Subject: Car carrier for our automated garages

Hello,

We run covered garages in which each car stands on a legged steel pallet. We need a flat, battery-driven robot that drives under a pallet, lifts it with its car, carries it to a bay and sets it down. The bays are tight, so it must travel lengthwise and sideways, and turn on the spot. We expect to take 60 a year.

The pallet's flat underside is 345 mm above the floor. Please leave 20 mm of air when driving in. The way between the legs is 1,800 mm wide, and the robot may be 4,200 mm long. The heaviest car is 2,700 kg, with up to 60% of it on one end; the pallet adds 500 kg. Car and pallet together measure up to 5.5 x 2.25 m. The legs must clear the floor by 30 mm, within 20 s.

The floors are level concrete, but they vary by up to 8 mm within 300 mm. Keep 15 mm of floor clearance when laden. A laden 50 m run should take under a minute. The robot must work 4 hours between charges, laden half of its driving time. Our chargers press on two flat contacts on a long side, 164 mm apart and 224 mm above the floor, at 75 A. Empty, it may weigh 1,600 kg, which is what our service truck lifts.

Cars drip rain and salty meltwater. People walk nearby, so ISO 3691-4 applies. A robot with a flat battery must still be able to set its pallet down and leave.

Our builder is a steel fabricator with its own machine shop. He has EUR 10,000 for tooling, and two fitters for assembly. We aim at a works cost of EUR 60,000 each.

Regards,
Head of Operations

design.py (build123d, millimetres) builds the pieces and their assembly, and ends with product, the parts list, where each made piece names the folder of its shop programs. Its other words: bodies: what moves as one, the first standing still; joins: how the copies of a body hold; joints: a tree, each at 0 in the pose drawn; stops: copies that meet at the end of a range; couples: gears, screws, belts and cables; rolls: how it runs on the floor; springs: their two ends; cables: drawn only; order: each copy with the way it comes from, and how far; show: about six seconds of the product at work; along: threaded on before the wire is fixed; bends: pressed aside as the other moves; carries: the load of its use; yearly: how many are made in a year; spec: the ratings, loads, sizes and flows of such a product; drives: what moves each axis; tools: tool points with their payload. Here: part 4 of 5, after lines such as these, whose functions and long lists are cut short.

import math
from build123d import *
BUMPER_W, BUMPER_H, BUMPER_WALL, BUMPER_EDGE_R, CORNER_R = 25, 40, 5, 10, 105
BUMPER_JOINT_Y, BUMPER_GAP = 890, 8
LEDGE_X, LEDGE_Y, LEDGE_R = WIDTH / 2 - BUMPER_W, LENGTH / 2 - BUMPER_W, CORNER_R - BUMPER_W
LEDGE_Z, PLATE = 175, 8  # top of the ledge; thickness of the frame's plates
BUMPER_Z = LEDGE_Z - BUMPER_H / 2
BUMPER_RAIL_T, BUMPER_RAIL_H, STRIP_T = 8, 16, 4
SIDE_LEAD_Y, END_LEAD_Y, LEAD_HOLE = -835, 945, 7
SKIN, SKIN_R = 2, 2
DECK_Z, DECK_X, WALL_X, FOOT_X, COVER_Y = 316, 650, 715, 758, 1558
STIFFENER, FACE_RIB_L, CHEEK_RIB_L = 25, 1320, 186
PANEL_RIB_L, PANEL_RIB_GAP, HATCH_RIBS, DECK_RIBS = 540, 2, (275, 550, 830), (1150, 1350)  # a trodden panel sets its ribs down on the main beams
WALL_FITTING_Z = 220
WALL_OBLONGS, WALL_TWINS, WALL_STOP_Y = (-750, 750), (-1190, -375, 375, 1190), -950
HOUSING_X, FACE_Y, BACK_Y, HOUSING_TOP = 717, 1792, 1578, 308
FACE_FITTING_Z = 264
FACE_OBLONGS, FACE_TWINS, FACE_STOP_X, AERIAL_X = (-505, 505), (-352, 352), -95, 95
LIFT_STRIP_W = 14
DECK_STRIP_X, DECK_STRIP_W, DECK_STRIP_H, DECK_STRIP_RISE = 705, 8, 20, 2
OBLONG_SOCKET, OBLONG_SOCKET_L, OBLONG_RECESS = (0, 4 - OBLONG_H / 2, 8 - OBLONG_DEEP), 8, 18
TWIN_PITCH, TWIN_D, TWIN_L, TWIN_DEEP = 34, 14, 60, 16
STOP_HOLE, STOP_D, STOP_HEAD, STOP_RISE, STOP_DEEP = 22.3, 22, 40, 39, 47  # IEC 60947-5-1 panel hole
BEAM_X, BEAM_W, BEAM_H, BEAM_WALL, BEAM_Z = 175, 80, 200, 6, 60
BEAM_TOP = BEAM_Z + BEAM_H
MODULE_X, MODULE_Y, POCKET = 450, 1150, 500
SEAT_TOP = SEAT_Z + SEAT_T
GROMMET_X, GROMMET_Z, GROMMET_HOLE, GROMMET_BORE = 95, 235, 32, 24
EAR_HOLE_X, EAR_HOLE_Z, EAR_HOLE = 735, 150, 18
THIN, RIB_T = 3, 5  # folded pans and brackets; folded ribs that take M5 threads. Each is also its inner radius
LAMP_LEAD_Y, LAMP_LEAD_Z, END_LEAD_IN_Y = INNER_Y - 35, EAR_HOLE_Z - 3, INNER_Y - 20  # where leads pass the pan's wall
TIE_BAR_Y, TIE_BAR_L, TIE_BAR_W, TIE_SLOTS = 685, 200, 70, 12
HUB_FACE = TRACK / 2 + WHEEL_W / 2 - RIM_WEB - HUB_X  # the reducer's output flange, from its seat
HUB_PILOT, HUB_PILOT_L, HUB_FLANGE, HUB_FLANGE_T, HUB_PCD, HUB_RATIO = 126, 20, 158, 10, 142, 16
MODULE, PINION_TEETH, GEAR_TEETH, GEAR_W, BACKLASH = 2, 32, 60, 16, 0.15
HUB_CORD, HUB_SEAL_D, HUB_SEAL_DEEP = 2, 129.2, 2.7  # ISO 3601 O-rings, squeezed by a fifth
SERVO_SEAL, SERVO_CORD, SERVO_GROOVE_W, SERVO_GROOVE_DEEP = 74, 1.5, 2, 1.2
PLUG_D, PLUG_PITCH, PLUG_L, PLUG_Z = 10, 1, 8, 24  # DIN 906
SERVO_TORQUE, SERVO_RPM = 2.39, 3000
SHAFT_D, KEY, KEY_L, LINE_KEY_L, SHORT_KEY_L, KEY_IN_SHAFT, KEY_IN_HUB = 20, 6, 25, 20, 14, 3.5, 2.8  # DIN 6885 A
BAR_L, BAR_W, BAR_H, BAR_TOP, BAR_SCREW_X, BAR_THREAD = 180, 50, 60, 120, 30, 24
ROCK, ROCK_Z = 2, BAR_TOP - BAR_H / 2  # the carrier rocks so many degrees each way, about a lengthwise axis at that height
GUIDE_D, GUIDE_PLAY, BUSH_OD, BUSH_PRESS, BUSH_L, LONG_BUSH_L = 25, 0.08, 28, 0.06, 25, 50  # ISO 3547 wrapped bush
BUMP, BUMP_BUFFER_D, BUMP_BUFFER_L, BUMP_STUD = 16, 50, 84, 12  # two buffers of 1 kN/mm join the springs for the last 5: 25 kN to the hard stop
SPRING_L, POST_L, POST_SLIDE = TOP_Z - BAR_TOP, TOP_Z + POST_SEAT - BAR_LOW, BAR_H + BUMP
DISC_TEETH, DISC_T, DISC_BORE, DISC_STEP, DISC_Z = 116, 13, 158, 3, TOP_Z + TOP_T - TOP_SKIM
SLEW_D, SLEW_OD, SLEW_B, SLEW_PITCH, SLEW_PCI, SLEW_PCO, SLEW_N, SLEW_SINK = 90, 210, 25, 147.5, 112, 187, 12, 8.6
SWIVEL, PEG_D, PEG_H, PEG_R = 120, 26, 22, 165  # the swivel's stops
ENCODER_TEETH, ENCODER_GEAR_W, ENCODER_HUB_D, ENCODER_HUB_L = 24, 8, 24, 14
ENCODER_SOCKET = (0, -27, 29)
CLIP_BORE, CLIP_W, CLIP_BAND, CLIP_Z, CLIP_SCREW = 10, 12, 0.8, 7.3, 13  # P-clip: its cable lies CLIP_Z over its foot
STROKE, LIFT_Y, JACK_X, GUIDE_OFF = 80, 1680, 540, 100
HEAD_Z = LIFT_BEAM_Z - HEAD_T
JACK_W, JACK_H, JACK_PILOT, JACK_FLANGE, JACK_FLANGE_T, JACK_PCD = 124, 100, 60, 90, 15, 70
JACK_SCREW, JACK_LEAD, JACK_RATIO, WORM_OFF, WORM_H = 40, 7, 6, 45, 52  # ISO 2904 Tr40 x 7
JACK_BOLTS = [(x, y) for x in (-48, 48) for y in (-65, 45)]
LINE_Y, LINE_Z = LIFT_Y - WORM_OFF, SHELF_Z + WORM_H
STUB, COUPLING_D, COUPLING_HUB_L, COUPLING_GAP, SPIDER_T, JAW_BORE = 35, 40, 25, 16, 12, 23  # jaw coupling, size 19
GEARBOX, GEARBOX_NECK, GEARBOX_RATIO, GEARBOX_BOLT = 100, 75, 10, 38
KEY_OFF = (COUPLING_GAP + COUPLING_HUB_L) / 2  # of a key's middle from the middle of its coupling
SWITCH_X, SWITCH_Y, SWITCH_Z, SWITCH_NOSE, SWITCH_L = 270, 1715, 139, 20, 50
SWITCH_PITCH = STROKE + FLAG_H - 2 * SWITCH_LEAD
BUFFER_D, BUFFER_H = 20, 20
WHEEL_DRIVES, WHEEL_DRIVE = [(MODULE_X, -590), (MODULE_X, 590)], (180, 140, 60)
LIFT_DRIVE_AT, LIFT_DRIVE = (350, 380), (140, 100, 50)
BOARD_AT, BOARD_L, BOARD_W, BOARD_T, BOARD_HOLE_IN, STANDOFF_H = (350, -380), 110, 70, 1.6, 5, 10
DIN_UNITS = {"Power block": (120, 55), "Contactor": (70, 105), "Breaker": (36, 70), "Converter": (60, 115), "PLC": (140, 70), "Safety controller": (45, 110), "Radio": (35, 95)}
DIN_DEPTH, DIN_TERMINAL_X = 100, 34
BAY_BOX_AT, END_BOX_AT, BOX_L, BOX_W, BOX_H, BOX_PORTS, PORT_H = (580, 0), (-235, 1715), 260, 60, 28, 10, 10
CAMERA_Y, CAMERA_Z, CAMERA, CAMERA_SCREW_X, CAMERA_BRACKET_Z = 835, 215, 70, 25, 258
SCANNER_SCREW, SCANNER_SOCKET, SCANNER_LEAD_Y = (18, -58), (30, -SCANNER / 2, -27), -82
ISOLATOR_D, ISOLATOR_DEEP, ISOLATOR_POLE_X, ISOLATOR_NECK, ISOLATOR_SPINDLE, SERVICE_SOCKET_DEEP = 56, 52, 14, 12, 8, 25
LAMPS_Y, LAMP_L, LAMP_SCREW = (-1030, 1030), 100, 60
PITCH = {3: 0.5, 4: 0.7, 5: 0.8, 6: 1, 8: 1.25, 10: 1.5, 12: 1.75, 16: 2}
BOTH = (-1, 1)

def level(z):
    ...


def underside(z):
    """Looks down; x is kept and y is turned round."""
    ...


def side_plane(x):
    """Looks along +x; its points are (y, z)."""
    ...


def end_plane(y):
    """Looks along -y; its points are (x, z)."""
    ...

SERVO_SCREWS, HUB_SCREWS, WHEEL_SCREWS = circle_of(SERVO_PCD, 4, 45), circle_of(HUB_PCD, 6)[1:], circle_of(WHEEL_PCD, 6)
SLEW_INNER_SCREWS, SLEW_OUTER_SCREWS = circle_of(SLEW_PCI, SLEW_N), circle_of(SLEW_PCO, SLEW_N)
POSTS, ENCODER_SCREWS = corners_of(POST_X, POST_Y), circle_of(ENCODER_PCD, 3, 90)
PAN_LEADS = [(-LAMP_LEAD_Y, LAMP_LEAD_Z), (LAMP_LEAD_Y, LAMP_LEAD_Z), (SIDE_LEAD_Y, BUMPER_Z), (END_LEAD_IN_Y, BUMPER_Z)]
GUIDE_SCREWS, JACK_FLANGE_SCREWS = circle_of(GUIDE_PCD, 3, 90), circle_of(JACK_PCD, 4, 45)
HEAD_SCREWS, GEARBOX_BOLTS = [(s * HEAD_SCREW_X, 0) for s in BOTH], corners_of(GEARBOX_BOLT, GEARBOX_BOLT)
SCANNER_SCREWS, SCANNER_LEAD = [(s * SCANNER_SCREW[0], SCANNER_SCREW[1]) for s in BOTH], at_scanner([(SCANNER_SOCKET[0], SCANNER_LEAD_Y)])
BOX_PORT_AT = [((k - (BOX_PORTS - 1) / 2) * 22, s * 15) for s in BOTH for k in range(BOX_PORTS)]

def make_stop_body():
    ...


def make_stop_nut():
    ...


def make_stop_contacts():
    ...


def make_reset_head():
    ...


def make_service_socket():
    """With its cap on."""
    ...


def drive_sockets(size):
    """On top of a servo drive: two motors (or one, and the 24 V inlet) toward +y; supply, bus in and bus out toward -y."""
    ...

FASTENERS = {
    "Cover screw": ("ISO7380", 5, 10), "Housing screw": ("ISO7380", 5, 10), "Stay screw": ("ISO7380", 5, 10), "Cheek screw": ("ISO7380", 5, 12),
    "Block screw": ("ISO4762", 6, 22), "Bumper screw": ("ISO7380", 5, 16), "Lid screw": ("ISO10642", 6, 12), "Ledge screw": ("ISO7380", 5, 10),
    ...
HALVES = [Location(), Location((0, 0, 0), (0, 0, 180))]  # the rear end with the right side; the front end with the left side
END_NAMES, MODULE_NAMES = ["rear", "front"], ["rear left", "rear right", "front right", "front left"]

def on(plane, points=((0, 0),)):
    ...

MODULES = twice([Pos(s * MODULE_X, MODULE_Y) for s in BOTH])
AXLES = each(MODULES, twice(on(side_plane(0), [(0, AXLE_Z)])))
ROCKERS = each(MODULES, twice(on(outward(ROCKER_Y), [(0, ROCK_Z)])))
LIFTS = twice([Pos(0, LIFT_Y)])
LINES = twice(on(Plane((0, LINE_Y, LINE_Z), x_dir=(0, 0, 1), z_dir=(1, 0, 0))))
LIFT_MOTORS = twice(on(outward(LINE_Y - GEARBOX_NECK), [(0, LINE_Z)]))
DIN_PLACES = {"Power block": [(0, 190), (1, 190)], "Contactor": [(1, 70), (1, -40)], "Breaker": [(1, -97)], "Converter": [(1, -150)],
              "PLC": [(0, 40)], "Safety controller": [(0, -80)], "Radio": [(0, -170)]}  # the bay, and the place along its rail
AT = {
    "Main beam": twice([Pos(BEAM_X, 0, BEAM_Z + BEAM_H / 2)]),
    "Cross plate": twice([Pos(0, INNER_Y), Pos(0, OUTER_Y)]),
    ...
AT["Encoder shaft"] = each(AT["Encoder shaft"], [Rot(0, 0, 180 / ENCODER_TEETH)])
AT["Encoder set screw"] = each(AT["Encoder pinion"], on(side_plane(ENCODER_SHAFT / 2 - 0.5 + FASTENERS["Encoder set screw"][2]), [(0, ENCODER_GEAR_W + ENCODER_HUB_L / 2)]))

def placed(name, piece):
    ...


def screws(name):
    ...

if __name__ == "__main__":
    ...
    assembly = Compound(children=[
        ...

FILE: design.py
        *placed("Reset body", make_stop_body()),  # Reset body
        *placed("Reset head", make_reset_head()),  # Reset head
        *placed("Reset nut", make_stop_nut()),  # Reset nut
        *placed("Reset contacts", make_stop_contacts()),  # Reset contacts
        *placed("Service socket", make_service_socket()),  # Service socket
        *placed("Service socket nut", make_stop_nut()),  # Service socket nut
        *screws("Encoder set screw"),  # Encoder set screw
    ])


# ---------------------------------------------------------------- The product
def copies(names, k=0, of=1):
    """The k-th of so many equal shares of the copies of these pieces."""
    out = []
    for name in [names] if isinstance(names, str) else names:
        n = len(AT[name]) // of
        out += [f"{name}-{i + 1}" for i in range(k * n, (k + 1) * n)]
    return out


def one(name, k):
    return f"{name}-{k + 1}"


def place_of(copy):
    name, number = copy.rsplit("-", 1)
    return AT[name][int(number) - 1]


def spot(place, point=(0, 0, 0)):
    return [round(v, 3) for v in (place * Pos(*point)).position]


def heading(place, way=(0, 0, 1)):
    return [round(v, 6) for v in (place * Pos(*way)).position - place.position]


def made(name, material, finish, **more):
    return {name: {"folder": name.lower().replace(" ", "_"), "material": material, "finish": finish, **more}}


def bought(name, what, material, finish, grams, **more):
    return {name: {"bought": what, "material": material, "finish": finish, "grams": grams, **more}}


def female(plane, points, d, depth, pitch=None):
    return [{"male": False, "d": d, "pitch": pitch or PITCH[d], "from": spot(p), "to": spot(p, (0, 0, -depth))} for p in on(plane, points)]


def male(d, z0, z1, pitch=None):
    return [{"male": True, "d": d, "pitch": pitch or PITCH[d], "from": [0, 0, z0], "to": [0, 0, z1]}]


S355, S235, DC01 = "structural steel S355", "mild steel S235", "steel DC01"
LINED_STEEL = "mild steel strip with sintered bronze and PTFE lining"
GREY, YELLOW, BLACK, BLUE, DARK = "#b4b0a8 paint", "#ffa90a paint", "#23252b paint", "#0a5fe0 paint", "#3a3d42 paint"
FRAME_PIECES = {S355: ["Main beam", "Cross plate", "Bulkhead", "Drive seat", "Frame rib", "Jack bracket", "Jack shelf", "Side ledge", "End ledge"],
                S235: ["Apron", "Tie bar", "Bay pan", "Battery tray", "Cover rail", "Deck rib", "Side rib", "Face stay", "Side rim", "End rim"]}
SERVO_NAME = "servo motor 48 V 750 W 2.39 N m 3000 rpm, 80 flange, with shaft seal, 24 V spring brake 3.2 N m and safety-rated absolute encoder"
HUB_NAME = "planetary wheel hub reducer 16:1, 180 N m, 8 kN radial, sealed"
SLEW_NAME = "bolted crossed roller bearing 90 x 210 x 25, static 76.8 kN"
ENCODER_NAME = "absolute multi-turn encoder 38 mm, 8 mm shaft, 24 V"
JACK_NAME = "worm gearbox screw jack 35 kN, 6:1, with lead screw Tr40 x 7, wiper, protection tube, one input stub, and a hexagon socket 8 in the worm's other end"
GEARBOX_NAME = "right-angle hypoid gearbox 10:1, 80 N m, two output shafts"
COUPLING_NAME = "jaw coupling size 19, 40 x 66, bores 20 with keyway, spider 64 Shore D, 21 N m, 42 N m peak"
STOP_NAME = "emergency stop button 22 mm, 40 mm head, twist release, 2 NC"
RESET_NAME = "push button 22 mm, momentary, flush, lit 24 V, 2 NO"
ISOLATOR_NAME = "battery isolator and changeover switch 1-0-2, break before make, 80 V 250 A, panel mount, padlockable, IP67"
SERVICE_NAME = "panel socket M23, 2 power poles 48 V 20 A and 10 signal poles, with cap, IP67"
SAFE_DRIVE = "IP65, with CAN, safety fieldbus, and PL d safe torque off, ramp-monitored SS1, safely limited speed and safe brake control"
OBLONG_NAME = "time-of-flight obstacle sensor 24 V 2 W, snap-in"
BUSH_NAME, KEY_NAME = "wrapped composite bush 25 x 28 x {}", "parallel key DIN6885 A 6 x 6 x {}, steel C45"
BOX_NAME, STRIP_NAME = "fieldbus I/O box 24 V 3 W, IP67, 20 keyed ports with IO-Link and safe inputs", "safety edge contact strip 24 V, 8k2, self-adhesive, {} m"
RING_NUT_THREAD = female(level(-SKIN), [(0, 0)], STOP_D, 6, 1.5)

PIECES = {
    **{name: made(name, material, GREY)[name] for material, names in FRAME_PIECES.items() for name in names},
    **{name: made(name, DC01, YELLOW)[name] for name in ("Middle cover", "Socket cover", "End cover", "Button cover", "End face")},
    **made("Deck panel", S235, YELLOW), **made("Hatch", S235, YELLOW), **made("Service panel", DC01, BLACK),
    **made("Wall rib", DC01, BLUE, folder="face_rib"), **made("Cheek rib", DC01, GREY), **made("Droop washer", S235, "zinc steel", folder="stop_washer"),
    **made("Panel rib", DC01, YELLOW), **made("Face rib", DC01, YELLOW), **made("Contact sleeve", "copper", "silver"),
    **{name: made(name, S355, DARK)[name] for name in ("Wheel plate", "Rocker plate", "Bottom plate", "Top plate", "Lift beam", "Switch flag")},
    **{name: made(name, S235, "zinc steel")[name] for name in ("Switch bracket", "Battery strap", "Camera bracket", "Stop washer", "Jack head")},
    **{name: made(name, "steel C45", "blackened steel")[name] for name in ("Swivel gear", "Swivel hub", "Swivel stop", "Guide housing", "Cross shaft")},
    **{name: made(name, "alloy steel 42CrMo4", "steel")[name] for name in ("Pinion", "Gear")},
    **{name: made(name, "alloy steel 42CrMo4", "chrome")[name] for name in ("Post", "Trunnion", "Guide shaft")},
    **{name: made(name, "rubber EPDM", "black rubber")[name] for name in ("Side bumper", "End bumper")},
    **{name: made(name, "aluminium 6063-T6", "aluminium")[name] for name in ("Side bumper rail", "End bumper rail")},
    **made("Shaft guard", "galvanised steel DX51D", "zinc steel"), **made("Spring bar", S355, "zinc steel"),
    **made("Inner wall", DC01, BLUE), **made("Right cheek", S235, GREY), **made("Left cheek", S235, GREY), **made("Corner block", S235, "blackened steel"),
    **made("Lift plate", S235, BLACK), **made("Gear case", "aluminium 6061-T6", "aluminium"), **made("Wheel rim", "ductile iron", DARK),
    **made("Spring", "spring steel", "blackened steel"), **made("Encoder pinion", "aluminium 6061-T6", "aluminium"),
    **made("Encoder cup", "aluminium 6061-T6", "aluminium"),
    **made("Control plate", "aluminium 5052-H32", "aluminium"), **made("Contact block", "phenolic laminate", "black plastic"),
    **made("Charge contact", "copper", "silver"), **made("Supply board", "FR4", "green plastic"), **made("Cable hanger", S235, "zinc steel"),

    **bought("Wheel servo", SERVO_NAME, "aluminium", "black paint", 2500), **bought("Wheel servo rotor", SERVO_NAME, "steel", "steel", 500),
    **bought("Lift servo", SERVO_NAME, "aluminium", "black paint", 2500), **bought("Lift servo rotor", SERVO_NAME, "steel", "steel", 500),
    **bought("Hub case", HUB_NAME, "steel", "blackened steel", 3000), **bought("Hub input", HUB_NAME, "steel", "steel", 250),
    **bought("Hub output", HUB_NAME, "steel", "steel", 1500, threads=female(level(HUB_FACE), WHEEL_SCREWS, 10, 18)),

    **bought("Tyre", "polyurethane tread 210 x 60 x 180, 93 Shore A, 900 kg", "polyurethane", "#a8622f plastic", 900),
    **bought("Slew outer ring", SLEW_NAME, "bearing steel", "ground steel", 3041),
    **bought("Slew inner ring", SLEW_NAME, "bearing steel", "ground steel", 1859, threads=female(level(SLEW_B), SLEW_INNER_SCREWS, 8, SLEW_B)),
    **bought("Encoder case", ENCODER_NAME, "aluminium", "black paint", 110, threads=female(underside(0), [(x, -y) for x, y in ENCODER_SCREWS], 3, 8)),
    **bought("Encoder shaft", ENCODER_NAME, "stainless steel", "steel", 20),
    **{name: bought(name, BUSH_NAME.format(LONG_BUSH_L), LINED_STEEL, "tin-plated steel", 46.8)[name] for name in ("Post bush", "Rocker bush")},
    **bought("Thrust washer", "composite thrust washer 26 x 44 x 1.5", LINED_STEEL, "tin-plated steel", 11),
    **bought("Bump buffer", "polyurethane buffer 50 x 80, 90 Shore A, on a 4 mm plate with stud M8 x 12", "polyurethane rubber", "#a8622f rubber", 260,
             threads=male(8, 0, BUMP_STUD)),
    "Hub seal": {"bought": f"ORING {HUB_PILOT}x{HUB_CORD}", "material": "rubber NBR"},
    "Servo seal": {"bought": f"ORING {SERVO_SEAL}x{SERVO_CORD}", "material": "rubber NBR"},
    **bought("Oil plug", "taper screw plug DIN906 M10x1, steel, hexagon socket 5", S235, "blackened steel", 3.9, threads=male(PLUG_D, -PLUG_L, 0, PLUG_PITCH)),
    **{name: bought(name, "cushioned steel cable clamp for a 10 mm cable, one M5 screw", "zinc steel", "zinc steel", 6.5)[name] for name in ("Cable clip", "Hanger clip")},
    **bought("Guide bush", BUSH_NAME.format(BUSH_L), LINED_STEEL, "tin-plated steel", 23.4),
    **{name: bought(name, KEY_NAME.format(KEY_L), "steel C45", "bright steel", 6.7)[name] for name in ("Pinion key", "Lift motor key")},
    **bought("Line key", KEY_NAME.format(LINE_KEY_L), "steel C45", "bright steel", 5.3),
    **bought("Gear key", KEY_NAME.format(SHORT_KEY_L), "steel C45", "bright steel", 3.6),
    **bought("Circlip", "shaft circlip DIN 471 20 x 1.2, groove 19 x 1.3", "spring steel", "blackened spring steel", 1.3),
    **bought("Jack case", JACK_NAME, "cast iron", "#27477a paint", 6800, threads=female(underside(0), [(x, -y) for x, y in JACK_BOLTS], 10, 17)),
    **bought("Jack wheel", JACK_NAME, "bronze", "bronze", 900), **bought("Jack worm", JACK_NAME, "steel", "steel", 570),
    **bought("Jack screw", JACK_NAME, "steel", "steel", 2200, threads=female(level(JACK_FLANGE_T), JACK_FLANGE_SCREWS, 8, JACK_FLANGE_T)),
    **bought("Gearbox case", GEARBOX_NAME, "aluminium", "#27477a paint", 4700,
             threads=female(end_plane(-GEARBOX_NECK), SERVO_SCREWS, 6, 16) + female(underside(-WORM_H), GEARBOX_BOLTS, 8, 18)),
    **bought("Gearbox input", GEARBOX_NAME, "steel", "steel", 400), **bought("Gearbox output", GEARBOX_NAME, "steel", "steel", 550),
    **bought("Coupling", COUPLING_NAME, "steel", "blackened steel", 205, threads=female(side_plane(COUPLING_D / 2), [(0, KEY_OFF)], 6, 7)),
    **bought("Coupling spider", COUPLING_NAME, "TPU", "green plastic", 7),
    **bought("Guide cap", "round rubber push-on cap for 38 mm, 51 deep, vented", "rubber", "black rubber", 15),
    **bought("Hand drive plug", "rubber blanking plug for a 16 mm hole, 5 mm panel", "rubber", "black rubber", 2),
    **bought("Limit switch", "inductive proximity sensor M12 x 1, 24 V, 4 mm, with two safety outputs, PL d", "brass", "nickel", 35, threads=male(12, 0, SWITCH_NOSE + THIN, 1)),
    **bought("Dock sensor", "photoelectric sensor M12 x 1, 24 V", "brass", "black plastic", 35, threads=male(12, 0, SWITCH_NOSE + THIN, 1)),
    "Switch nut": {"bought": "ISO4035 M12x1"}, "Aerial nut": {"bought": "ISO4035 M8"}, "Buffer nut": {"bought": "ISO7040 M6"},
    **bought("Oblong sensor", OBLONG_NAME, "ABS", "black plastic", 85), **bought("Oblong window", OBLONG_NAME, "PC", "#6f7480 plastic", 5),
    **bought("Twin sensor", "ultrasonic range sensor 24 V 0.5 W, twin transducer, snap-in", "ABS", "#2a2624 plastic", 30),
    **bought("Stop body", STOP_NAME, "pa6", "black plastic", 14, threads=male(STOP_D, -13, -0.5, 1.5)), **bought("Stop head", STOP_NAME, "pa6", "red plastic", 14),
    **bought("Stop nut", STOP_NAME, "pa6", "grey plastic", 4, threads=RING_NUT_THREAD),
    **bought("Stop contacts", STOP_NAME, "pa6", "grey plastic", 28),
    **bought("Reset body", RESET_NAME, "pa6", "black plastic", 14, threads=male(STOP_D, -13, -0.5, 1.5)), **bought("Reset head", RESET_NAME, "PC", "blue plastic", 2),
    **bought("Reset nut", RESET_NAME, "pa6", "grey plastic", 4, threads=RING_NUT_THREAD), **bought("Reset contacts", RESET_NAME, "pa6", "grey plastic", 28),
    **bought("Isolator", ISOLATOR_NAME, "pa6", "black plastic", 260, threads=male(STOP_D, -SKIN, ISOLATOR_NECK, 1.5)),
    **bought("Isolator knob", ISOLATOR_NAME, "pa6", "red plastic", 20),
    **bought("Isolator nut", ISOLATOR_NAME, "brass", "nickel", 10, threads=female(level(5), [(0, 0)], STOP_D, 5, 1.5)),
    **bought("Service socket", SERVICE_NAME, "brass", "nickel", 80, threads=male(STOP_D, -13, -0.5, 1.5)),
    **bought("Service socket nut", SERVICE_NAME, "pa6", "grey plastic", 4, threads=RING_NUT_THREAD),
    **bought("Aerial", "hinged WLAN aerial 2.4 and 5 GHz, panel mount M8", "TPE", "black plastic", 30, threads=male(8, -12, 0)),
    **bought("Side strip", STRIP_NAME.format(1.8), "TPE", "grey plastic", 110),
    **bought("End strip", STRIP_NAME.format(3.5), "TPE", "grey plastic", 220),
    **bought("Lift strip", STRIP_NAME.format(3.3), "TPE", "black plastic", 205),
    **bought("Deck strip", STRIP_NAME.format(1.5) + f", {DECK_STRIP_W} x {DECK_STRIP_H}, mitred", "TPE", "black plastic", 170),
    **bought("Battery", "LiFePO4 battery pack 48 V 150 Ah, 300 A peak, IP65, with BMS protection, thermistors, 160 A fuse, fused charging socket and isolator",
             "steel", "#2f6b45 paint", 90000),
    **{name: bought(name, "self-adhesive EPDM foam pad 240 x 40 x 10", "foam", "black rubber", 15)[name] for name in ("Strap pad", "Battery pad")},
    **bought("Wheel drive", f"two-axis servo drive 48 V, 2 x 20 A, 2 x 60 A peak, {SAFE_DRIVE}; brake release input", "aluminium", "black paint", 1700),
    **bought("Lift drive", f"servo drive 48 V, 20 A, 60 A peak, {SAFE_DRIVE}; brake release input", "aluminium", "black paint", 800),
    **bought("Brake chopper", "brake chopper for a 48 V bus, on at 60 V, with its 0.8 ohm resistor, 75 A, 5 kJ a stop, thermal cut-out, IP65", "aluminium", "aluminium", 1200),
    **bought("Power block", "two-pole fused distribution terminal block 48 V 200 A, for DIN rail", "pa6", "grey plastic", 600),
    **bought("Contactor", "DC contactor 48 V 200 A with precharge, coil 24 V, for DIN rail", "pa6", "black plastic", 900),
    **bought("Breaker", "DC circuit breaker 60 V 16 A, for DIN rail", "pa6", "grey plastic", 220),
    **bought("Converter", "DC-DC converter 48 V to 24 V 20 A, for DIN rail", "aluminium", "aluminium", 1100),
    **bought("PLC", "PLC 24 V 10 W with CAN and Ethernet, for DIN rail", "ABS", "dark grey plastic", 550),
    **bought("Safety controller", "two-channel safety controller 24 V 6 W with safety fieldbus, for DIN rail", "ABS", "yellow plastic", 350),
    **bought("Radio", "WLAN client 24 V 5 W with two aerial sockets, for DIN rail", "aluminium", "grey paint", 350),
    **bought("DIN rail", "DIN rail EN 60715 35 x 7.5, 500 long", "steel", "zinc steel", 170),
    **bought("Bay box", BOX_NAME, "pa6", "yellow plastic", 450), **bought("End box", BOX_NAME, "pa6", "yellow plastic", 450),
    **bought("Camera", "floor code camera 24 V 6 W with ring light", "aluminium", "#1f7a4d paint", 300, threads=female(Plane.XY, [(s * CAMERA_SCREW_X, 0) for s in BOTH], 5, 10)),
    **bought("Scanner", "safety laser scanner 24 V 6 W, 270 degrees, 5 m protective field, 32 field sets, PL d, IP65", "PC", "black plastic", 500),
    **bought("Floor lamp", "blue LED floor lamp 24 V 6 W", "aluminium", "#0a3fe0 plastic", 140),
    **bought("Buffer", "anti-vibration mount 20 x 20 M6, stud 10 mm and tapped hole", "steel and rubber", "black rubber", 19,
             threads=male(6, -10, 0) + female(level(BUFFER_H), [(0, 0)], 6, 8)),
    **bought("Standoff", "male-female hexagon standoff M3 x 10 + 6, 5.5 across flats, brass", "brass", "brass", 2,
             threads=male(3, -6, -0.75) + female(level(STANDOFF_H), [(0, 0)], 3, 6)),
    **bought("Grommet", "rubber grommet for a 32 mm hole, 32 x 24, 8 mm panel", "rubber", "black rubber", 6),
    **bought("Lead bush", "rubber sleeve grommet for a 7 mm hole, 4.4 bore, 18 long", "rubber", "black rubber", 0.7),
    **bought("Wide washer", "large plain washer ISO 7093, 6.4 x 18 x 1.6", "steel", "zinc steel", 2.8),
    **bought("Cable lug", "crimp cable lug 25 mm2, M8", "copper", "tin", 14),
    **{name: {"bought": f"{standard} M{d}x{length}"} for name, (standard, d, length) in FASTENERS.items()},
}

WHEEL_RATIO = HUB_RATIO * GEAR_TEETH / PINION_TEETH
UP = [0, 0, 1]
bodies, joins, joints, stops, couples, springs, bends, drives, wheels = {"frame": []}, [], [], [], [], [], [], [], []


def hinge(name, parent, members, place, way=None, **more):
    bodies[name] = members
    joints.append({"name": name, "type": "hinge", "on": parent, "moves": name, "at": spot(place), "axis": way or heading(place), **more})


def join(kind, firsts, seconds):
    """Joins each of the first copies to its share of the second."""
    firsts, seconds = copies(firsts) if isinstance(firsts, str) else firsts, copies(seconds) if isinstance(seconds, str) else seconds
    joins.extend([a, seconds[i * len(seconds) // len(firsts)], kind] for i, a in enumerate(firsts))


# A swivel has no motor of its own: the controller steers it by the difference of its two wheels, and their brakes hold it.
# The carrier rocks in the cradle, so that its two wheels bear alike on floors that differ by up to 11 across the track.
for m, module in enumerate(MODULE_NAMES):
    swivel, cradle, carrier = f"{module} swivel", f"{module} cradle", f"{module} carrier"
    suspension, rocker = f"{module} suspension", f"{module} rocker"
    peg, *fixed_pegs = copies("Swivel stop", m, 4)
    hinge(swivel, "frame", copies(["Top plate", "Swivel gear", "Slew outer ring", "Outer ring screw", "Post", "Post screw", "Droop washer", "Droop screw",
                                   "Spring", "Bump buffer"], m, 4)
          + [peg, one("Swivel stop screw", 3 * m)], AT["Slew outer ring"][m], range=[-SWIVEL, SWIVEL])
    stops += [{"joint": swivel, "at": s * SWIVEL, "between": [peg, fixed]} for s, fixed in zip(BOTH, fixed_pegs)]
    hinge(f"{module} encoder", "frame", copies(["Encoder shaft", "Encoder pinion", "Encoder set screw"], m, 4), AT["Encoder pinion"][m])
    couples.append({"follows": f"{module} encoder", "drive": swivel, "ratio": -DISC_TEETH / ENCODER_TEETH, "between": [one("Encoder pinion", m), one("Swivel gear", m)]})
    bodies[cradle] = copies(["Spring bar", "Post bush", "Rocker bush", "Bottom plate", "Bottom plate screw"], m, 4)
    joints.append({"name": suspension, "type": "slide", "on": swivel, "moves": cradle, "at": spot(MODULES[m], (0, 0, BAR_TOP)), "axis": UP, "range": [0, BUMP]})
    stops += [{"joint": suspension, "at": 0, "between": [one("Spring bar", 2 * m + 1), one("Droop washer", 4 * m)]},
              {"joint": suspension, "at": BUMP, "between": [one("Spring bar", 2 * m + 1), one("Post", 4 * m)]}]
    springs += [{"copy": c, "from": [cradle, spot(place_of(c))], "to": [swivel, spot(place_of(c), (0, 0, SPRING_L))]} for c in copies("Spring", m, 4)]
    bends += [list(pair) for pair in zip(copies("Bump buffer", m, 4), copies("Spring bar", m, 4)[::-1])]
    bodies[carrier] = copies(["Wheel plate", "Rocker plate", "Trunnion", "Thrust washer", "Gear case", "Hub seal", "Servo seal", "Oil plug",
                              "Wheel servo", "Motor screw", "Hub case", "Hub screw"], m, 4) + copies(["Cable clip", "Clip screw"], 2 * m + 1, 8)
    joints.append({"name": rocker, "type": "hinge", "on": cradle, "moves": carrier, "at": spot(MODULES[m], (0, 0, ROCK_Z)), "axis": [0, 1, 0],
                   "range": [-ROCK, ROCK], "after": {suspension: BUMP / 2}, "holds_by": "load"})  # a wheel that climbs lifts the cradle by half as much
    stops += [{"joint": rocker, "at": s * ROCK, "between": [one("Rocker plate", 2 * m), one("Bottom plate", m)]} for s in BOTH]
    for w in (2 * m, 2 * m + 1):
        side = f"{module} {'outer' if heading(AXLES[w])[0] * MODULES[m].position.X > 0 else 'inner'}"
        wheel, gear, rotor = f"{side} wheel", f"{side} gear", f"{side} rotor"
        hinge(wheel, carrier, copies(["Wheel rim", "Tyre", "Hub output", "Wheel screw"], w, 8), AT["Tyre"][w], [1, 0, 0])
        hinge(gear, carrier, copies(["Gear", "Hub input", "Gear key", "Circlip"], w, 8), AT["Gear"][w], [1, 0, 0])
        hinge(rotor, carrier, copies(["Wheel servo rotor", "Pinion", "Pinion key", "Pinion set screw"], w, 8), AT["Pinion"][w], [1, 0, 0])
        couples += [{"follows": gear, "drive": wheel, "ratio": HUB_RATIO, "between": [one("Hub input", w), one("Hub output", w)], "unit": True},
                    {"follows": rotor, "drive": gear, "ratio": -GEAR_TEETH / PINION_TEETH, "between": [one("Pinion", w), one("Gear", w)]}]
        drives.append({"joint": wheel, "by": [one("Wheel servo", w), one("Wheel servo rotor", w)], "rated": round(SERVO_TORQUE * WHEEL_RATIO * 0.92),
                       "peak": 180, "speed": SERVO_RPM * 6 / WHEEL_RATIO, "brake": True})  # the drive limits the peak to the hub's rating
        wheels.append([wheel, one("Tyre", w)])

# Each lift: servo, gearbox, shaft line, two self-locking jacks. Efficiency: gearbox 0.94, worm 0.7, screw 0.35.
LIFT_FORCE = round(SERVO_TORQUE * GEARBOX_RATIO * JACK_RATIO * 2000 * math.pi / JACK_LEAD * 0.94 * 0.7 * 0.35, -2)
for e, end in enumerate(END_NAMES):
    lift, line, rotor = f"{end} lift", f"{end} shaft line", f"{end} lift rotor"
    bodies[lift] = copies(["Lift plate", "Lid screw", "Lift beam", "Switch flag", "Beam screw", "Jack head", "Jack flange screw", "Jack screw",
                           "Guide shaft", "Guide screw", "Stop washer", "Washer screw"], e, 2)
    joints.append({"name": lift, "type": "slide", "on": "frame", "moves": lift, "at": spot(LIFTS[e], (0, 0, HEAD_Z)), "axis": UP, "range": [0, STROKE]})
    stops += [{"joint": lift, "at": 0, "between": [one("Jack screw", 2 * e), one("Jack case", 2 * e)]},
              {"joint": lift, "at": STROKE, "between": [one("Stop washer", 4 * e), one("Guide housing", 4 * e)]}]
    for j in (2 * e, 2 * e + 1):
        hinge(f"{end} jack nut {j % 2 + 1}", "frame", [one("Jack wheel", j)], AT["Jack wheel"][j])
        couples.append({"follows": f"{end} jack nut {j % 2 + 1}", "drive": lift, "ratio": -360 / JACK_LEAD, "between": [one("Jack wheel", j), one("Jack screw", j)], "unit": True})
    hinge(line, "frame", copies(["Gearbox output", "Cross shaft", "Coupling", "Coupling spider", "Line key", "Coupling set screw", "Jack worm"], e, 2), LINES[e])
    hinge(rotor, "frame", copies(["Lift servo rotor", "Lift motor key", "Gearbox input"], e, 2), LIFT_MOTORS[e])
    couples += [{"follows": line, "drive": f"{end} jack nut 1", "ratio": JACK_RATIO, "between": [one("Jack worm", 2 * e), one("Jack wheel", 2 * e)], "unit": True},
                {"follows": rotor, "drive": line, "ratio": GEARBOX_RATIO, "between": [one("Gearbox input", e), one("Gearbox output", e)], "unit": True}]
    drives.append({"joint": lift, "by": [one("Lift servo", e), one("Lift servo rotor", e)], "rated": LIFT_FORCE, "peak": 2 * LIFT_FORCE,
                   "speed": round(SERVO_RPM / 60 / GEARBOX_RATIO / JACK_RATIO * JACK_LEAD, 1), "brake": True})

# The frame, the carriers and the flags are MAG welded, the pans and ribs with stitches; the stiffeners are spot welded.
for beam in copies("Main beam"):
    join("weld", copies(["Cross plate", "Bulkhead", "Battery tray"]), [beam])
join("weld", "Drive seat", copies("Cross plate")[::2])
join("weld", "Drive seat", copies("Cross plate")[1::2])
join("weld", "Frame rib", copies("Cross plate")[1::2])
join("weld", copies("Side rib"), "Cover rail")
join("weld", copies("Cover rail") + copies("Cover rail")[::-1], copies("Bulkhead") * 2)
join("weld", copies("Deck rib") + copies("Deck rib")[::-1], copies("Cover rail") * 2)
for h in range(2):
    join("weld", copies(["Cross plate", "Bulkhead"]), [one("Side ledge", h)])
    join("weld", copies("Cross plate")[::2], [one("Bay pan", h)])
for first, second in (("Frame rib", "Bulkhead"), ("Jack bracket", "Bulkhead"), ("Jack bracket", "Jack shelf"), ("Jack shelf", "Bulkhead"), ("Jack bracket", "End ledge"),
                      ("Bay pan", "Main beam"), ("Side rib", "Side ledge"), ("Side rim", "Side ledge"), ("End rim", "End ledge"), ("End ledge", "Side ledge"),
                      ("Apron", "Jack shelf"), ("Tie bar", "Main beam"), ("Face rib", "End face"), ("Wall rib", "Inner wall"),
                      ("Face stay", "End ledge"), ("Bay pan", "Side ledge"), ("Rocker plate", "Wheel plate"), ("Switch flag", "Lift beam")):
    join("weld", first, second)
join("weld", "Rocker plate", [one("Wheel plate", k ^ 1) for k in range(8)])
join("weld", "Cheek rib", [one(name, h) for h in range(2) for name in ("Left cheek", "Right cheek")])
join("press", "Trunnion", "Rocker plate")
join("press", "Rocker bush", "Spring bar")
join("press", "Post bush", [one("Spring bar", 2 * m + (y < 0)) for m in range(4) for _, y in POSTS])
join("press", "Guide bush", "Guide housing")
join("press", "Guide cap", "Guide housing")
join("press", "Isolator knob", "Isolator")
join("press", "Hand drive plug", [one(name, h) for h in range(2) for name in ("Right cheek", "Left cheek")])
DECK_PANEL_RIBS, HATCH_PANEL_RIBS = copies("Panel rib")[:2 * len(DECK_RIBS)], copies("Panel rib")[2 * len(DECK_RIBS):]
join("weld", DECK_PANEL_RIBS, "Deck panel")
join("weld", HATCH_PANEL_RIBS, "Hatch")
join("glue", "Tyre", "Wheel rim")
join("glue", "Strap pad", "Battery strap")
join("glue", "Battery pad", "Battery")
join("press", "Lead bush", [one(name, h) for h in range(2) for name in ("Side rim", "End rim", "End ledge", *["Bay pan"] * len(PAN_LEADS))])
join("glue", "Side strip", "Side bumper rail")
join("glue", "End strip", "End bumper rail")
join("glue", "Lift strip", "Face rib")
join("glue", "Lift strip", "Wall rib")
join("glue", "Deck strip", "Bulkhead")
join("snap", "Circlip", "Hub input")
join("snap", "Grommet", [c for h in range(2) for c in copies(["Cross plate", "Bulkhead"], h, 2)])
MIDDLE_COVERS = ["Middle cover-1", "Socket cover-1"]
for h, middle in enumerate(MIDDLE_COVERS):
    face = one("End face", h)
    join("snap", copies("Oblong sensor", h, 2), [face, face, middle, middle])
    join("snap", copies("Twin sensor", h, 2), [face, face, one("Button cover", h), middle, middle, one("End cover", h), one("Button cover", h)])
for name, places in DIN_PLACES.items():
    join("snap", name, [one("DIN rail", bay) for bay, _ in places])


# ---- Order of assembly. Frame and carriers are stress relieved and machined once all their seams are welded; each weldment is coated before anything is fitted to it.
def put(names, way=(0, 0, 1), travel=60, **more):
    """Steps that bring these copies from the way given in each piece's own frame; those that come the same way go together."""
    batches = {}
    for copy in copies(names) if isinstance(names, str) else names:
        batches.setdefault(tuple(heading(place_of(copy), way)), []).append(copy)
    return [{"put": batch, "from": list(world), "travel": travel, **more} for world, batch in batches.items()]


def fasten(names, k=0, of=1):
    return [step for name in ([names] if isinstance(names, str) else names) for step in put(copies(name, k, of), travel=FASTENERS[name][2] + 5)]


def start(names):
    return [{"put": names}]


def group(name, steps):
    return [{"group": name, "steps": steps}]


def fit(name, place, way=(0, 0, 1), travel=300):
    return [{"put": ["@" + name], "from": heading(place, way), "travel": travel}]


def thread_in(names, half, *moves):
    """Comes in round a corner: the moves lead from its place outward."""
    return [{"put": names, "path": [heading(HALVES[half], move) for move in moves]}]


ACROSS, BACK, ALONG, DOWN = (1, 0, 0), (-1, 0, 0), (0, 1, 0), (0, 0, -1)


def frame_steps():
    return (start(["Main beam-1"]) + put("Battery tray", BACK) + put(["Main beam-2"], ACROSS)
            + put(copies("Cross plate")[::2], ALONG, 720) + put(copies("Cross plate")[1::2], ALONG, 220) + put("Bulkhead", ALONG)
            + put("Frame rib", DOWN, 260) + put("Jack bracket", ALONG) + put("Jack shelf", travel=220) + put("Apron", travel=220)
            + put("Tie bar") + put("Drive seat") + put("Bay pan", DOWN, 140)
            + put("Side ledge", ACROSS, 120) + put("End ledge") + put("Side rim", ACROSS) + put("End rim", ALONG, 1000)
            + put("Cover rail") + put("Deck rib") + put("Side rib", travel=160) + put("Face stay"))


def bumper_steps():
    steps = []
    for h in range(2):
        for kind, way, travel in (("Side", ACROSS, 60), ("End", ALONG, 1050)):
            rail, name = one(f"{kind} bumper rail", h), f"{kind} bumper {h + 1}"
            sleeve = put([one("Side bumper", h)], ALONG, 2 * BUMPER_JOINT_Y) if kind == "Side" else [{"put": [one("End bumper", h)], "along": rail}]
            steps += group(name, start([rail]) + put([one(f"{kind} strip", h)], way, travel) + sleeve)
            steps += fit(name, HALVES[h], way, travel)
    return steps + fasten(["Bumper screw", "Ledge screw"]) + put("Lead bush", travel=20)


def module_steps(m):
    def of(*names):
        return copies(names, m, 4)

    steps, plates, pegs, peg_screws = [], of("Wheel plate"), of("Swivel stop"), of("Swivel stop screw")
    module = start(plates[:1]) + put(of("Rocker plate")) + put(plates[1:]) + put(of("Trunnion"), DOWN, 80) + put(of("Thrust washer"))
    for w, clip in zip((2 * m, 2 * m + 1), (4 * m + 2, 4 * m + 3)):
        def its(*names):
            return copies(names, w, 8)

        steps += group(f"motor {w + 1}", start(its("Wheel servo", "Wheel servo rotor")) + put(its("Pinion key")) + put(its("Pinion"))
                       + fasten("Pinion set screw", w, 8) + put(its("Servo seal")) + put(its("Gear case")) + fasten("Motor screw", w, 8)
                       + put([one("Cable clip", clip)]) + fasten("Clip screw", clip, 16) + put(its("Hub seal")))
        steps += group(f"hub {w + 1}", start(its("Hub case", "Hub input", "Hub output")) + put(its("Gear key"), travel=10) + put(its("Gear"), DOWN) + put(its("Circlip"), DOWN))
        steps += group(f"wheel {w + 1}", start(its("Wheel rim")) + put(its("Tyre"), travel=80))
        steps += group(f"spring bar {w + 1}", start(its("Spring bar")) + put(its("Rocker bush"))
                       + put([c for c in of("Post bush") if [c, *its("Spring bar"), "press"] in joins], travel=80))
        module += (fit(f"motor {w + 1}", MODULES[m], travel=200) + fit(f"hub {w + 1}", AXLES[w], travel=60) + fasten("Hub screw", w, 8) + put(its("Oil plug"), travel=15)
                   + fit(f"wheel {w + 1}", AXLES[w], travel=80) + fasten("Wheel screw", w, 8) + fit(f"spring bar {w + 1}", ROCKERS[w], travel=60))
    steps += group(f"top plate {m + 1}", start(of("Top plate")) + put(of("Post"), DOWN) + fasten("Post screw", m, 4) + put(of("Bump buffer"), DOWN))
    # The bottom plate is tightened once the posts have set the spring bars' distance.
    module += (put(of("Spring"), travel=100) + fit(f"top plate {m + 1}", MODULES[m], travel=170) + put(of("Droop washer"), DOWN) + fasten("Droop screw", m, 4)
               + put(of("Bottom plate"), DOWN, 80) + fasten("Bottom plate screw", m, 4)
               + put(pegs[:1]) + put(peg_screws[:1]) + put(of("Swivel gear")) + put(of("Slew outer ring", "Slew inner ring")) + fasten("Outer ring screw", m, 4) + put(of("Swivel hub")))
    steps += group(f"encoder {m + 1}", start(of("Encoder case", "Encoder shaft")) + put(of("Encoder cup"), DOWN) + fasten("Encoder screw", m, 4)
                   + put(of("Encoder pinion"), DOWN) + fasten("Encoder set screw", m, 4))
    return (steps + group(f"module {m + 1}", module) + put(pegs[1:]) + put(peg_screws[1:]) + fit(f"module {m + 1}", MODULES[m], DOWN) + fasten("Inner ring screw", m, 4)
            + fit(f"encoder {m + 1}", MODULES[m], travel=100) + fasten("Encoder cup screw", m, 4) + put(of("Cable hanger")) + fasten("Hanger screw", m, 4)
            + put(of("Hanger clip")[1:]) + put(of("Hanger clip")[:1], (0, -1, 0)) + fasten("Clip screw with thread lock", m, 4)
            + put(copies("Cable clip", 2 * m, 8)) + fasten("Clip screw", 2 * m, 8))


def lift_steps(e):
    def of(*names):
        return copies(names, e, 2)

    steps, line = [], start(of("Gearbox case", "Gearbox input", "Gearbox output"))
    for j, s in zip((2 * e, 2 * e + 1), BOTH):
        keys, way = copies("Line key", j, 4), (0, 0, s)
        inner, outer = ([{"put": copies(["Coupling", "Coupling spider"], k, 8), "from": heading(LINES[e], way), "travel": 60}] for k in (2 * j, 2 * j + 1))
        steps += group(f"shaft {j + 1}", start([one("Cross shaft", j)]) + put(keys[1:3]))
        steps += group(f"jack {j + 1}", start(copies(["Jack case", "Jack wheel", "Jack worm", "Jack screw"], j, 4)) + put(keys[3:]))
        line += put(keys[:1]) + inner + fit(f"shaft {j + 1}", LINES[e], way, 60) + outer + fit(f"jack {j + 1}", LINES[e], way, 60)
    for g in range(4 * e, 4 * e + 4):
        lower, upper = copies("Guide bush", g, 8)
        steps += group(f"guide {g + 1}", start([one("Guide housing", g)]) + put([lower], DOWN) + put([upper])) + fit(f"guide {g + 1}", LIFTS[e], travel=220)
    steps += fasten("Guide housing screw", e, 2) + group(f"shaft line {e + 1}", line + fasten("Coupling set screw", e, 2)) + fit(f"shaft line {e + 1}", LIFTS[e])
    steps += group(f"lift motor {e + 1}", start(of("Lift servo", "Lift servo rotor")) + put(of("Lift motor key")))
    steps += thread_in([f"@lift motor {e + 1}"], e, (0, -260, 0), (0, 0, 220))
    for s in BOTH:
        steps += thread_in([c for c in of("Lift motor screw") if (place_of(c).position.Z - LINE_Z) * s > 0], e, (0, -60, 0), (0, 0, s * 220))
    return (steps + fasten(["Jack bolt", "Gearbox bolt"], e, 2) + put(of("Shaft guard"), travel=200) + fasten("Guard screw", e, 2)
            + put(of("Guide shaft"), travel=200) + put(of("Stop washer"), DOWN)
            + put(of("Jack head"), travel=100) + fasten(["Washer screw", "Guide screw", "Jack flange screw"], e, 2) + put(of("Guide cap"), DOWN)
            + group(f"switches {e + 1}", start(of("Switch bracket")) + put(of("Limit switch"), DOWN) + put(of("Switch nut")))
            + fit(f"switches {e + 1}", LIFTS[e]) + fasten("Switch bracket screw", e, 2))


def strap_steps(h):
    return group(f"strap {h + 1}", start([one("Battery strap", h)]) + put([one("Strap pad", h)], DOWN)) + fit(f"strap {h + 1}", HALVES[h], travel=80)


def electric_steps():
    steps = put("Grommet", DOWN, 15) + put("Buffer", travel=30) + put("Buffer nut")
    for h in range(2):
        def of(*names):
            return copies(names, h, 2)

        units = [one(name, k) for name, places in DIN_PLACES.items() for k, (bay, _) in enumerate(places) if bay == h]
        steps += group(f"control plate {h + 1}", start(of("Control plate")) + put(of("Wheel drive", "Lift drive", "Brake chopper", "Bay box", "DIN rail", "Standoff"))
                       + put(of("Supply board")) + fasten(["Drive screw", "Rail screw", "Board screw"], h, 2))
        steps += thread_in([f"@control plate {h + 1}"], h, (0, 0, 100), (700, 0, 0)) + put(units, travel=240)
        steps += group(f"camera {h + 1}", start(of("Camera bracket")) + put(of("Camera"), DOWN) + fasten("Camera screw", h, 2)) + fit(f"camera {h + 1}", HALVES[h], DOWN)
        steps += thread_in(of("Camera bracket screw"), h, (0, -120, 0), (0, 0, 100))
    steps += group("charge socket", start(["Contact block-1"]) + put("Charge contact") + put("Contact sleeve") + put("Cable lug")
                   + fasten("Contact screw") + put("Dock sensor", DOWN))
    steps += group("service panel", start(["Service panel-1"]) + put("Isolator", DOWN) + put("Isolator nut") + put("Isolator knob")
                   + put(["Reset body-1", "Reset head-1", "Service socket-1"]) + put(["Reset nut-1", "Service socket nut-1"], DOWN) + put("Reset contacts", DOWN))
    steps += fit("service panel", HALVES[0], travel=150) + fasten("Service panel screw")
    steps += [step for h in range(2) for step in thread_in([one("Scanner", h)], h, (0, 0, -36), (-120, 120, 0))]
    return (steps + fit("charge socket", HALVES[0], travel=150) + put("Wide washer") + put("End box", travel=200) + put("Floor lamp", DOWN)
            + fasten(["Buffer screw", "Contact block screw", "End box screw", "Scanner screw", "Lamp screw"])
            + group("battery", start(["Battery-1"]) + put("Battery pad", DOWN)) + fit("battery", HALVES[0], travel=280)
            + [step for h in range(2) for step in strap_steps(h)] + fasten("Strap screw"))


def stop_button(k):
    return put([one("Stop body", k), one("Stop head", k)]) + put([one("Stop nut", k)], DOWN) + put([one("Stop contacts", k)], DOWN)


def skin_steps():
    steps = put("Deck strip", ALONG, 30)
    for h, middle in enumerate(MIDDLE_COVERS):
        def of(*names):
            return copies(names, h, 2)

        oblongs, windows, twins, blocks = of("Oblong sensor"), of("Oblong window"), of("Twin sensor"), of("Corner block")
        left, right = of("Cheek rib")
        for name, rib in (("Left cheek", left), ("Right cheek", right), ("Inner wall", one("Wall rib", h))):
            steps += group(f"{name.lower()} {h + 1}", start(of(name)) + put([rib]))
        steps += group(f"housing {h + 1}", start(of("End face")) + put(of("Face rib"), (0, -1, 0)) + put(oblongs[:2] + windows[:2]) + put(twins[:2], DOWN)
                       + stop_button(2 * h) + put(of("Aerial")) + put(of("Aerial nut"))
                       + fit(f"right cheek {h + 1}", HALVES[h], ACROSS, 60) + fit(f"left cheek {h + 1}", HALVES[h], BACK, 60)
                       + fit(f"inner wall {h + 1}", HALVES[h], (0, -1, 0), 60) + put(blocks, ACROSS)
                       + fasten(["Housing screw", "Cheek screw"], h, 2) + put(of("Lift strip")) + put(of("Hand drive plug"), travel=20))
        steps += fit(f"housing {h + 1}", HALVES[h], travel=150) + fasten(["Block screw", "Stay screw"], h, 2)
        steps += group(f"beam {h + 1}", start(of("Lift beam")) + put(of("Switch flag"), DOWN)) + fit(f"beam {h + 1}", HALVES[h], travel=200)
        steps += put(of("Beam screw"), travel=90) + put(of("Lift plate")) + fasten("Lid screw", h, 2)
        for name, parts in ((f"middle cover {h + 1}", start([middle]) + put(oblongs[2:] + windows[2:]) + put(twins[3:5], DOWN)),
                            (f"end cover {h + 1}", start(of("End cover")) + put(twins[5:6], DOWN)),
                            (f"button cover {h + 1}", start(of("Button cover")) + put([twins[2], twins[6]], DOWN) + stop_button(2 * h + 1))):
            steps += group(name, parts) + fit(name, HALVES[h], (1, 0, 0), 450)
        ribs = DECK_PANEL_RIBS[h * len(DECK_RIBS):(h + 1) * len(DECK_RIBS)]
        steps += group(f"deck panel {h + 1}", start(of("Deck panel")) + put(ribs, DOWN)) + fit(f"deck panel {h + 1}", HALVES[h], travel=60)
    return steps + group("hatch", start(["Hatch-1"]) + put(HATCH_PANEL_RIBS, DOWN)) + fit("hatch", HALVES[0], travel=60) + fasten("Cover screw")


# ---- Cables
# 48 V rail: battery, 150 Ah, fused at 160 A; the drives limit their draw to 150 A in all. Plus goes first to the isolator in the right side, and from
#   its load pole to the converter's breaker and through the main contactor; minus goes straight to the left power block (35 mm2), and both on to
#   the right one (25 mm2). Each block feeds its bay's three drives and its brake chopper through fuses (2 x 10 mm2).
#   The isolator gives the load pole to the battery (1), to nothing (0, padlocked) or to the service socket (2), never to both.
# Braking: a laden stop returns 2.8 kJ, at up to 125 A. What a full or cold battery refuses, the two choppers burn: 150 A and 10 kJ together.
#   They switch on at 60 V, over the full battery's 58.4 V and under the drives' trip at 70 V, and lie on the drives' side of the main contactor.
# Charging: the contacts, 75 A, reach the battery's own charging socket through the second contactor (25 mm2), and are dead until the PLC closes it.
#   No charger feeds the robot past the isolator. A battery that has cut off is charged with the PLC running on the rescue box.
# 24 V rail: converter, 20 A, fed through a 16 A breaker from between isolator and main contactor; up to 7 A to each supply board (2 x 2.5 mm2).
#   Outlet 1 feeds the drives' logic and the brakes, 2 the bay box, and in the right bay 3 the PLC, 4 the safety controller and 5 the radio.
# Wheel and lift servos, 20 A and 60 A peak: one hybrid cable each (phases, brake, encoder) from their drive, whose safe brake control
#   switches both leads of the brake.
#   The wheel cables are torsion cables for 360 degrees a metre. Each is clipped to the hanger near the swivel's axis, hangs in a loose service loop
#   between the servos, and is clipped to a gear case; from there it arches to its plug, which takes no movement. The clips go on two marks, with
#   355 of cable between them, untwisted and with the module straight. Nothing ties the loop: all of it takes the swivel, suspension and rocker.
# Bay box, a fieldbus node: swivel encoders, camera, side sensors, the deck's pallet sensor, side stop button, bumper strips, floor lamps, and the
#   docking sensor or the reset button. One four-core bus cable goes to the PLC, one to the safety controller, and a trunk with bus and 24 V to the end box.
# End box, a fieldbus node: end sensors and, on safe inputs, end stop button, scanner, lift strip, deck strip and the lift's two limit switches.
# Drives' bus: CAN and 24 V run from drive to drive, starting at the PLC. The safety fieldbus and two brake release lines, for wheels and lifts, enter at the chain's other
#   end: by it the safety controller commands each drive's safety functions, and reads each wheel's safe speed.
# Fields of the two scanners, all round and counted from the bumper; the safety controller switches them:
#   empty, 1.0 m, only while both lifts stand on their lower limit switches;
#   laden, 1.9 m at the ends and 1.35 m at the sides, at all other times: 1.0 m beyond the largest car and pallet, 5.5 x 2.25 m;
#   creep, 0.3 m beyond the robot or its load, to enter a bay or the dock, only while the drives safely limit every wheel to 0.3 m/s.
#   A lift moves only with the laden field clear, which is beyond an arm's reach (ISO 13855). Pallet legs and a bay's fixed walls are taught out.
# Stops, PL d to ISO 3691-4: a scanner starts SS1 at 1.5 m/s2 (0.57 m from 1.1 m/s), still steering. Each drive watches its own ramp and goes to STO
#   with its brakes shut at rest, or after 0.9 s at the latest. If a wheel leaves its ramp, a drive trips or the bus fails, all do so at once and
#   the main contactor drops, whatever the PLC does: the spring brakes then stop the laden robot within 0.75 m in all.
#   A stop button or a bumper starts SS1 at 2 m/s2; 0.6 s later STO, brakes and main contactor drop, until the reset button is pressed.
#   A lift strip or a deck strip stops both lifts and raises them by 10.
# Service socket: the site's rescue box plugs in with its pendant. Its plus, 48 V and fused at 20 A (4 mm2), goes only to the isolator's pole 2, so the
#   battery never reaches the socket; its minus goes to the right power block, and the pendant's bus, stop and enabling switch to the safety controller.
#   At 2 the box stands in for the battery: converter, controls, brakes and stop circuit work as ever, and from the pendant the robot lowers its
#   lifts at half speed, steers, and drives out at 0.1 m/s.
# Towing, unladen, if a drive or the controls have failed: while its key is held, the box's own 24 V pass the safety controller's terminals to the
#   wheel drives' release inputs. Each module is set straight from the side, with a ratchet in its bottom plate (50 N m), and is locked by one of the
#   box's four M12 x 600 rods, screwed in from the end through bulkhead and cross plate into a spring bar. The tow bar hooks into the corner eyes.
# Lowering by hand, if a lift's drive or servo has failed: with the isolator at 0, a second key switch on the box feeds its 24 V to the lift drives'
#   release inputs, and the box's ball-ended wrench, 8 x 700, turns the shaft line from either side through the plugged hole in a cheek.
# The PLC also has the battery's BMS, the charge contactor's coil, and the radio with its two aerials.
# No cable passes over the battery, so that it lifts out through the hatch. The plugs, and the ties on the tie bars, are left out
SENSOR_LEAD, COAX, SIGNAL_CABLE, TRUNK, MOTOR_CABLE, SUPPLY_CABLE, BATTERY_CABLE = 4, 4, 5, 7, 10, 10, 11
BEND_RADII = 3.5  # in diameters

OVER_SEAT, OVER_PLATE, WALL_LANE_X, FRONT_LANE_Y = SEAT_TOP + CLIP_Z, 274, 704, 1770
TRUNK_Y, CAMERA_LEAD_Y, LIFT_CABLE_Y, COAX_Y = 705, 725, 745, 765  # where they cross their own half's beam
TIE_X = BEAM_X + TIE_BAR_W + 10
BLACK_RUBBER, RED, ORANGE, GREEN = "black rubber", "red rubber", "orange rubber", "green rubber"
cables = []


def rounded(corners, radius, place, body="frame"):
    """The points of a cable that rounds these corners, and goes with that body."""
    corners = [Vector(spot(place, c)) for c in corners]
    ways = [(b - a).normalized() for a, b in zip(corners, corners[1:])]
    points = [(corners[0], ways[0])]
    for corner, a, b in zip(corners[1:], ways, ways[1:]):
        back = radius * math.tan(math.radians(a.get_angle(b)) / 2)
        points += [(corner - a * back, a), (corner + b * back, b)]
    points.append((corners[-1], ways[-1]))
    points = [p for p, q in zip(points, points[1:]) if (p[0] - q[0]).length > 1] + points[-1:]
    return [[body, [round(v, 2) for v in p], [round(v, 4) for v in way]] for p, way in points]


def lay(d, corners, finish=BLACK_RUBBER, place=HALVES[0]):
    cables.append({"d": d, "finish": finish, "through": rounded(corners, BEND_RADII * d, place)})


def at_height(z, *points):
    return [(x, y, z) for x, y, *_ in points]


def arch(d, start, end, z, *via, **more):
    """Rises from one upright terminal, runs at the height z, and drops into another."""
    lay(d, [start, *at_height(z, start, *via, end), end], **more)


def tied(d):
    """The height of a cable that lies on a tie bar."""
    return BEAM_TOP + THIN + d / 2 + 0.5


def bridge(d, start, end, left, y, right, *via, **more):
    """From the left bay to the right one, round the battery's end at y; left and right are its lanes there, as (x, z)."""
    lay(d, [start, *at_height(left[1], start, *via, (-left[0], y)), *at_height(tied(d), (-TIE_X, y), (TIE_X, y)), *at_height(right[1], (right[0], y), end), end], **more)


def terminal(name, k, row, along=0):
    """On a unit of the DIN rail: row -1 faces the battery, row 1 the wall."""
    return spot(AT[name][k], (row * DIN_TERMINAL_X, along, DIN_UNITS[name][1]))


def drive_socket(name, k, socket):
    size = WHEEL_DRIVE if name == "Wheel drive" else LIFT_DRIVE
    return spot(AT[name][k], (*drive_sockets(size)[socket], size[2] + PORT_H))


def port(name, row, k, half=0):
    return spot(AT[name][half], (*BOX_PORT_AT[row * BOX_PORTS + k], BOX_H + PORT_H))


def board_plug(half, at):
    return spot(AT["Supply board"][half], (*at, BOARD_T))


def to_bay_box(corners, row, k):
    """Goes on inward to the row of ports, along it, and down."""
    (_, y, z), end = corners[-1], port("Bay box", row, k)
    return [*corners, *at_height(z, (end[0], y), end), end]


def to_end_box(corners, row, k):
    """Goes on across to a port, in to its row, and down."""
    (_, y, z), end = corners[-1], port("End box", row, k)
    return [*corners, *at_height(z, (end[0], y), end), end]


def side_leads(s):
    """Of the devices along the right side, toward the rear (s = 1) or the front (s = -1)."""
    def k(n):
        return BOX_PORTS - 1 - n if s > 0 else n

    twin_y, oblong_y, near_y = s * (WALL_TWINS[-1] - TWIN_L / 2), s * WALL_OBLONGS[1], s * WALL_TWINS[2]
    oblong, lamp_y = (WALL_X + OBLONG_SOCKET[2], oblong_y, WALL_FITTING_Z + OBLONG_SOCKET[1]), s * (LAMPS_Y[1] - LAMP_L / 2)
    strip_x, encoder = LEDGE_X + BUMPER_WALL + BUMPER_RAIL_T, spot(AT["Encoder case"][1 if s > 0 else 2], ENCODER_SOCKET)
    bumper = ([(strip_x, END_LEAD_Y, BUMPER_Z), *at_height(BUMPER_Z, (EAR_HOLE_X + 2, END_LEAD_Y), (EAR_HOLE_X + 2, END_LEAD_IN_Y))] if s > 0
              else [(strip_x, SIDE_LEAD_Y, BUMPER_Z)])
    return [to_bay_box(at_height(LAMP_LEAD_Z, (EAR_HOLE_X - 2, lamp_y), (EAR_HOLE_X - 2, s * LAMP_LEAD_Y)), 0, k(0)),
            to_bay_box(bumper, 0, k(1)),
            to_bay_box([oblong, *at_height(LEDGE_Z + 6, oblong)], 0, k(2)),
            to_bay_box([*at_height(WALL_FITTING_Z, (WALL_LANE_X, twin_y), (WALL_LANE_X, twin_y - s * 40)),
                        *at_height(LEDGE_Z + 13, (WALL_LANE_X, twin_y - s * 120), (WALL_LANE_X, oblong_y + s * 45))], 0, k(3)),
            to_bay_box([(WALL_X - SKIN - TWIN_DEEP, near_y, WALL_FITTING_Z)], 0, k(4)),
            to_bay_box(at_height(encoder[2], encoder, (MODULE_X, encoder[1] - s * 25)), 1, k(4))]


def end_leads():
    leads = []
    for s, z, k in ((-1, 184, 0), (1, 190, 7)):
        socket = (s * FACE_OBLONGS[1], FACE_Y + OBLONG_SOCKET[2], FACE_FITTING_Z + OBLONG_SOCKET[1])
        x, y = s * (FACE_TWINS[1] - TWIN_L / 2), FACE_Y - SKIN - TWIN_DEEP / 2
        leads += [to_end_box([socket, *at_height(z, socket)], 1, k),
                  to_end_box([*at_height(FACE_FITTING_Z, (x, y), (x - s * 20, y)), (x - s * 20, y, z + 14)], 1, k + 3 if s < 0 else k - 1)]
    x = SWITCH_X + SWITCH_L - SWITCH_NOSE
    low = [(x, SWITCH_Y, SWITCH_Z), (x + 20, SWITCH_Y, SWITCH_Z), *at_height(LEDGE_Z + 8, (x + 20, SWITCH_Y), (x + 20, FRONT_LANE_Y - 8))]
    high = at_height(SWITCH_Z + SWITCH_PITCH, (x, SWITCH_Y), (x + 20, SWITCH_Y), (x + 20, FRONT_LANE_Y - 5))
    stop, stop_port = (FACE_STOP_X - 5, FACE_Y - STOP_DEEP + 6, FACE_FITTING_Z - 19), port("End box", 1, 9)
    scanner, hole = spot(AT["Scanner"][0], SCANNER_SOCKET), SCANNER_LEAD[0]
    strip_x, strip_y = port("End box", 0, 2)[0], FACE_Y - SKIN - STIFFENER - 14
    from_strip = [*at_height(HOUSING_TOP + STRIP_T / 2, (strip_x, FACE_Y - LIFT_STRIP_W), (strip_x, strip_y)), *at_height(LEDGE_Z, (strip_x, strip_y), port("End box", 0, 2))]
    deck, deck_port = (20 - GROMMET_X, COVER_Y + DECK_STRIP_W / 2, DECK_Z + DECK_STRIP_RISE - DECK_STRIP_H), port("End box", 0, 9)
    leads.append([deck, *at_height(215, deck, (deck[0], deck_port[1]), deck_port), deck_port])
    return leads + [to_end_box(low, 1, 8), to_end_box(high, 1, 5), [stop, *at_height(stop[2] - 17, stop, stop_port), stop_port],
                    to_end_box([scanner, *at_height(scanner[2], hole), *at_height(196, hole, (hole[0] + 40, hole[1] - 7))], 1, 1), [*from_strip, port("End box", 0, 2)]]
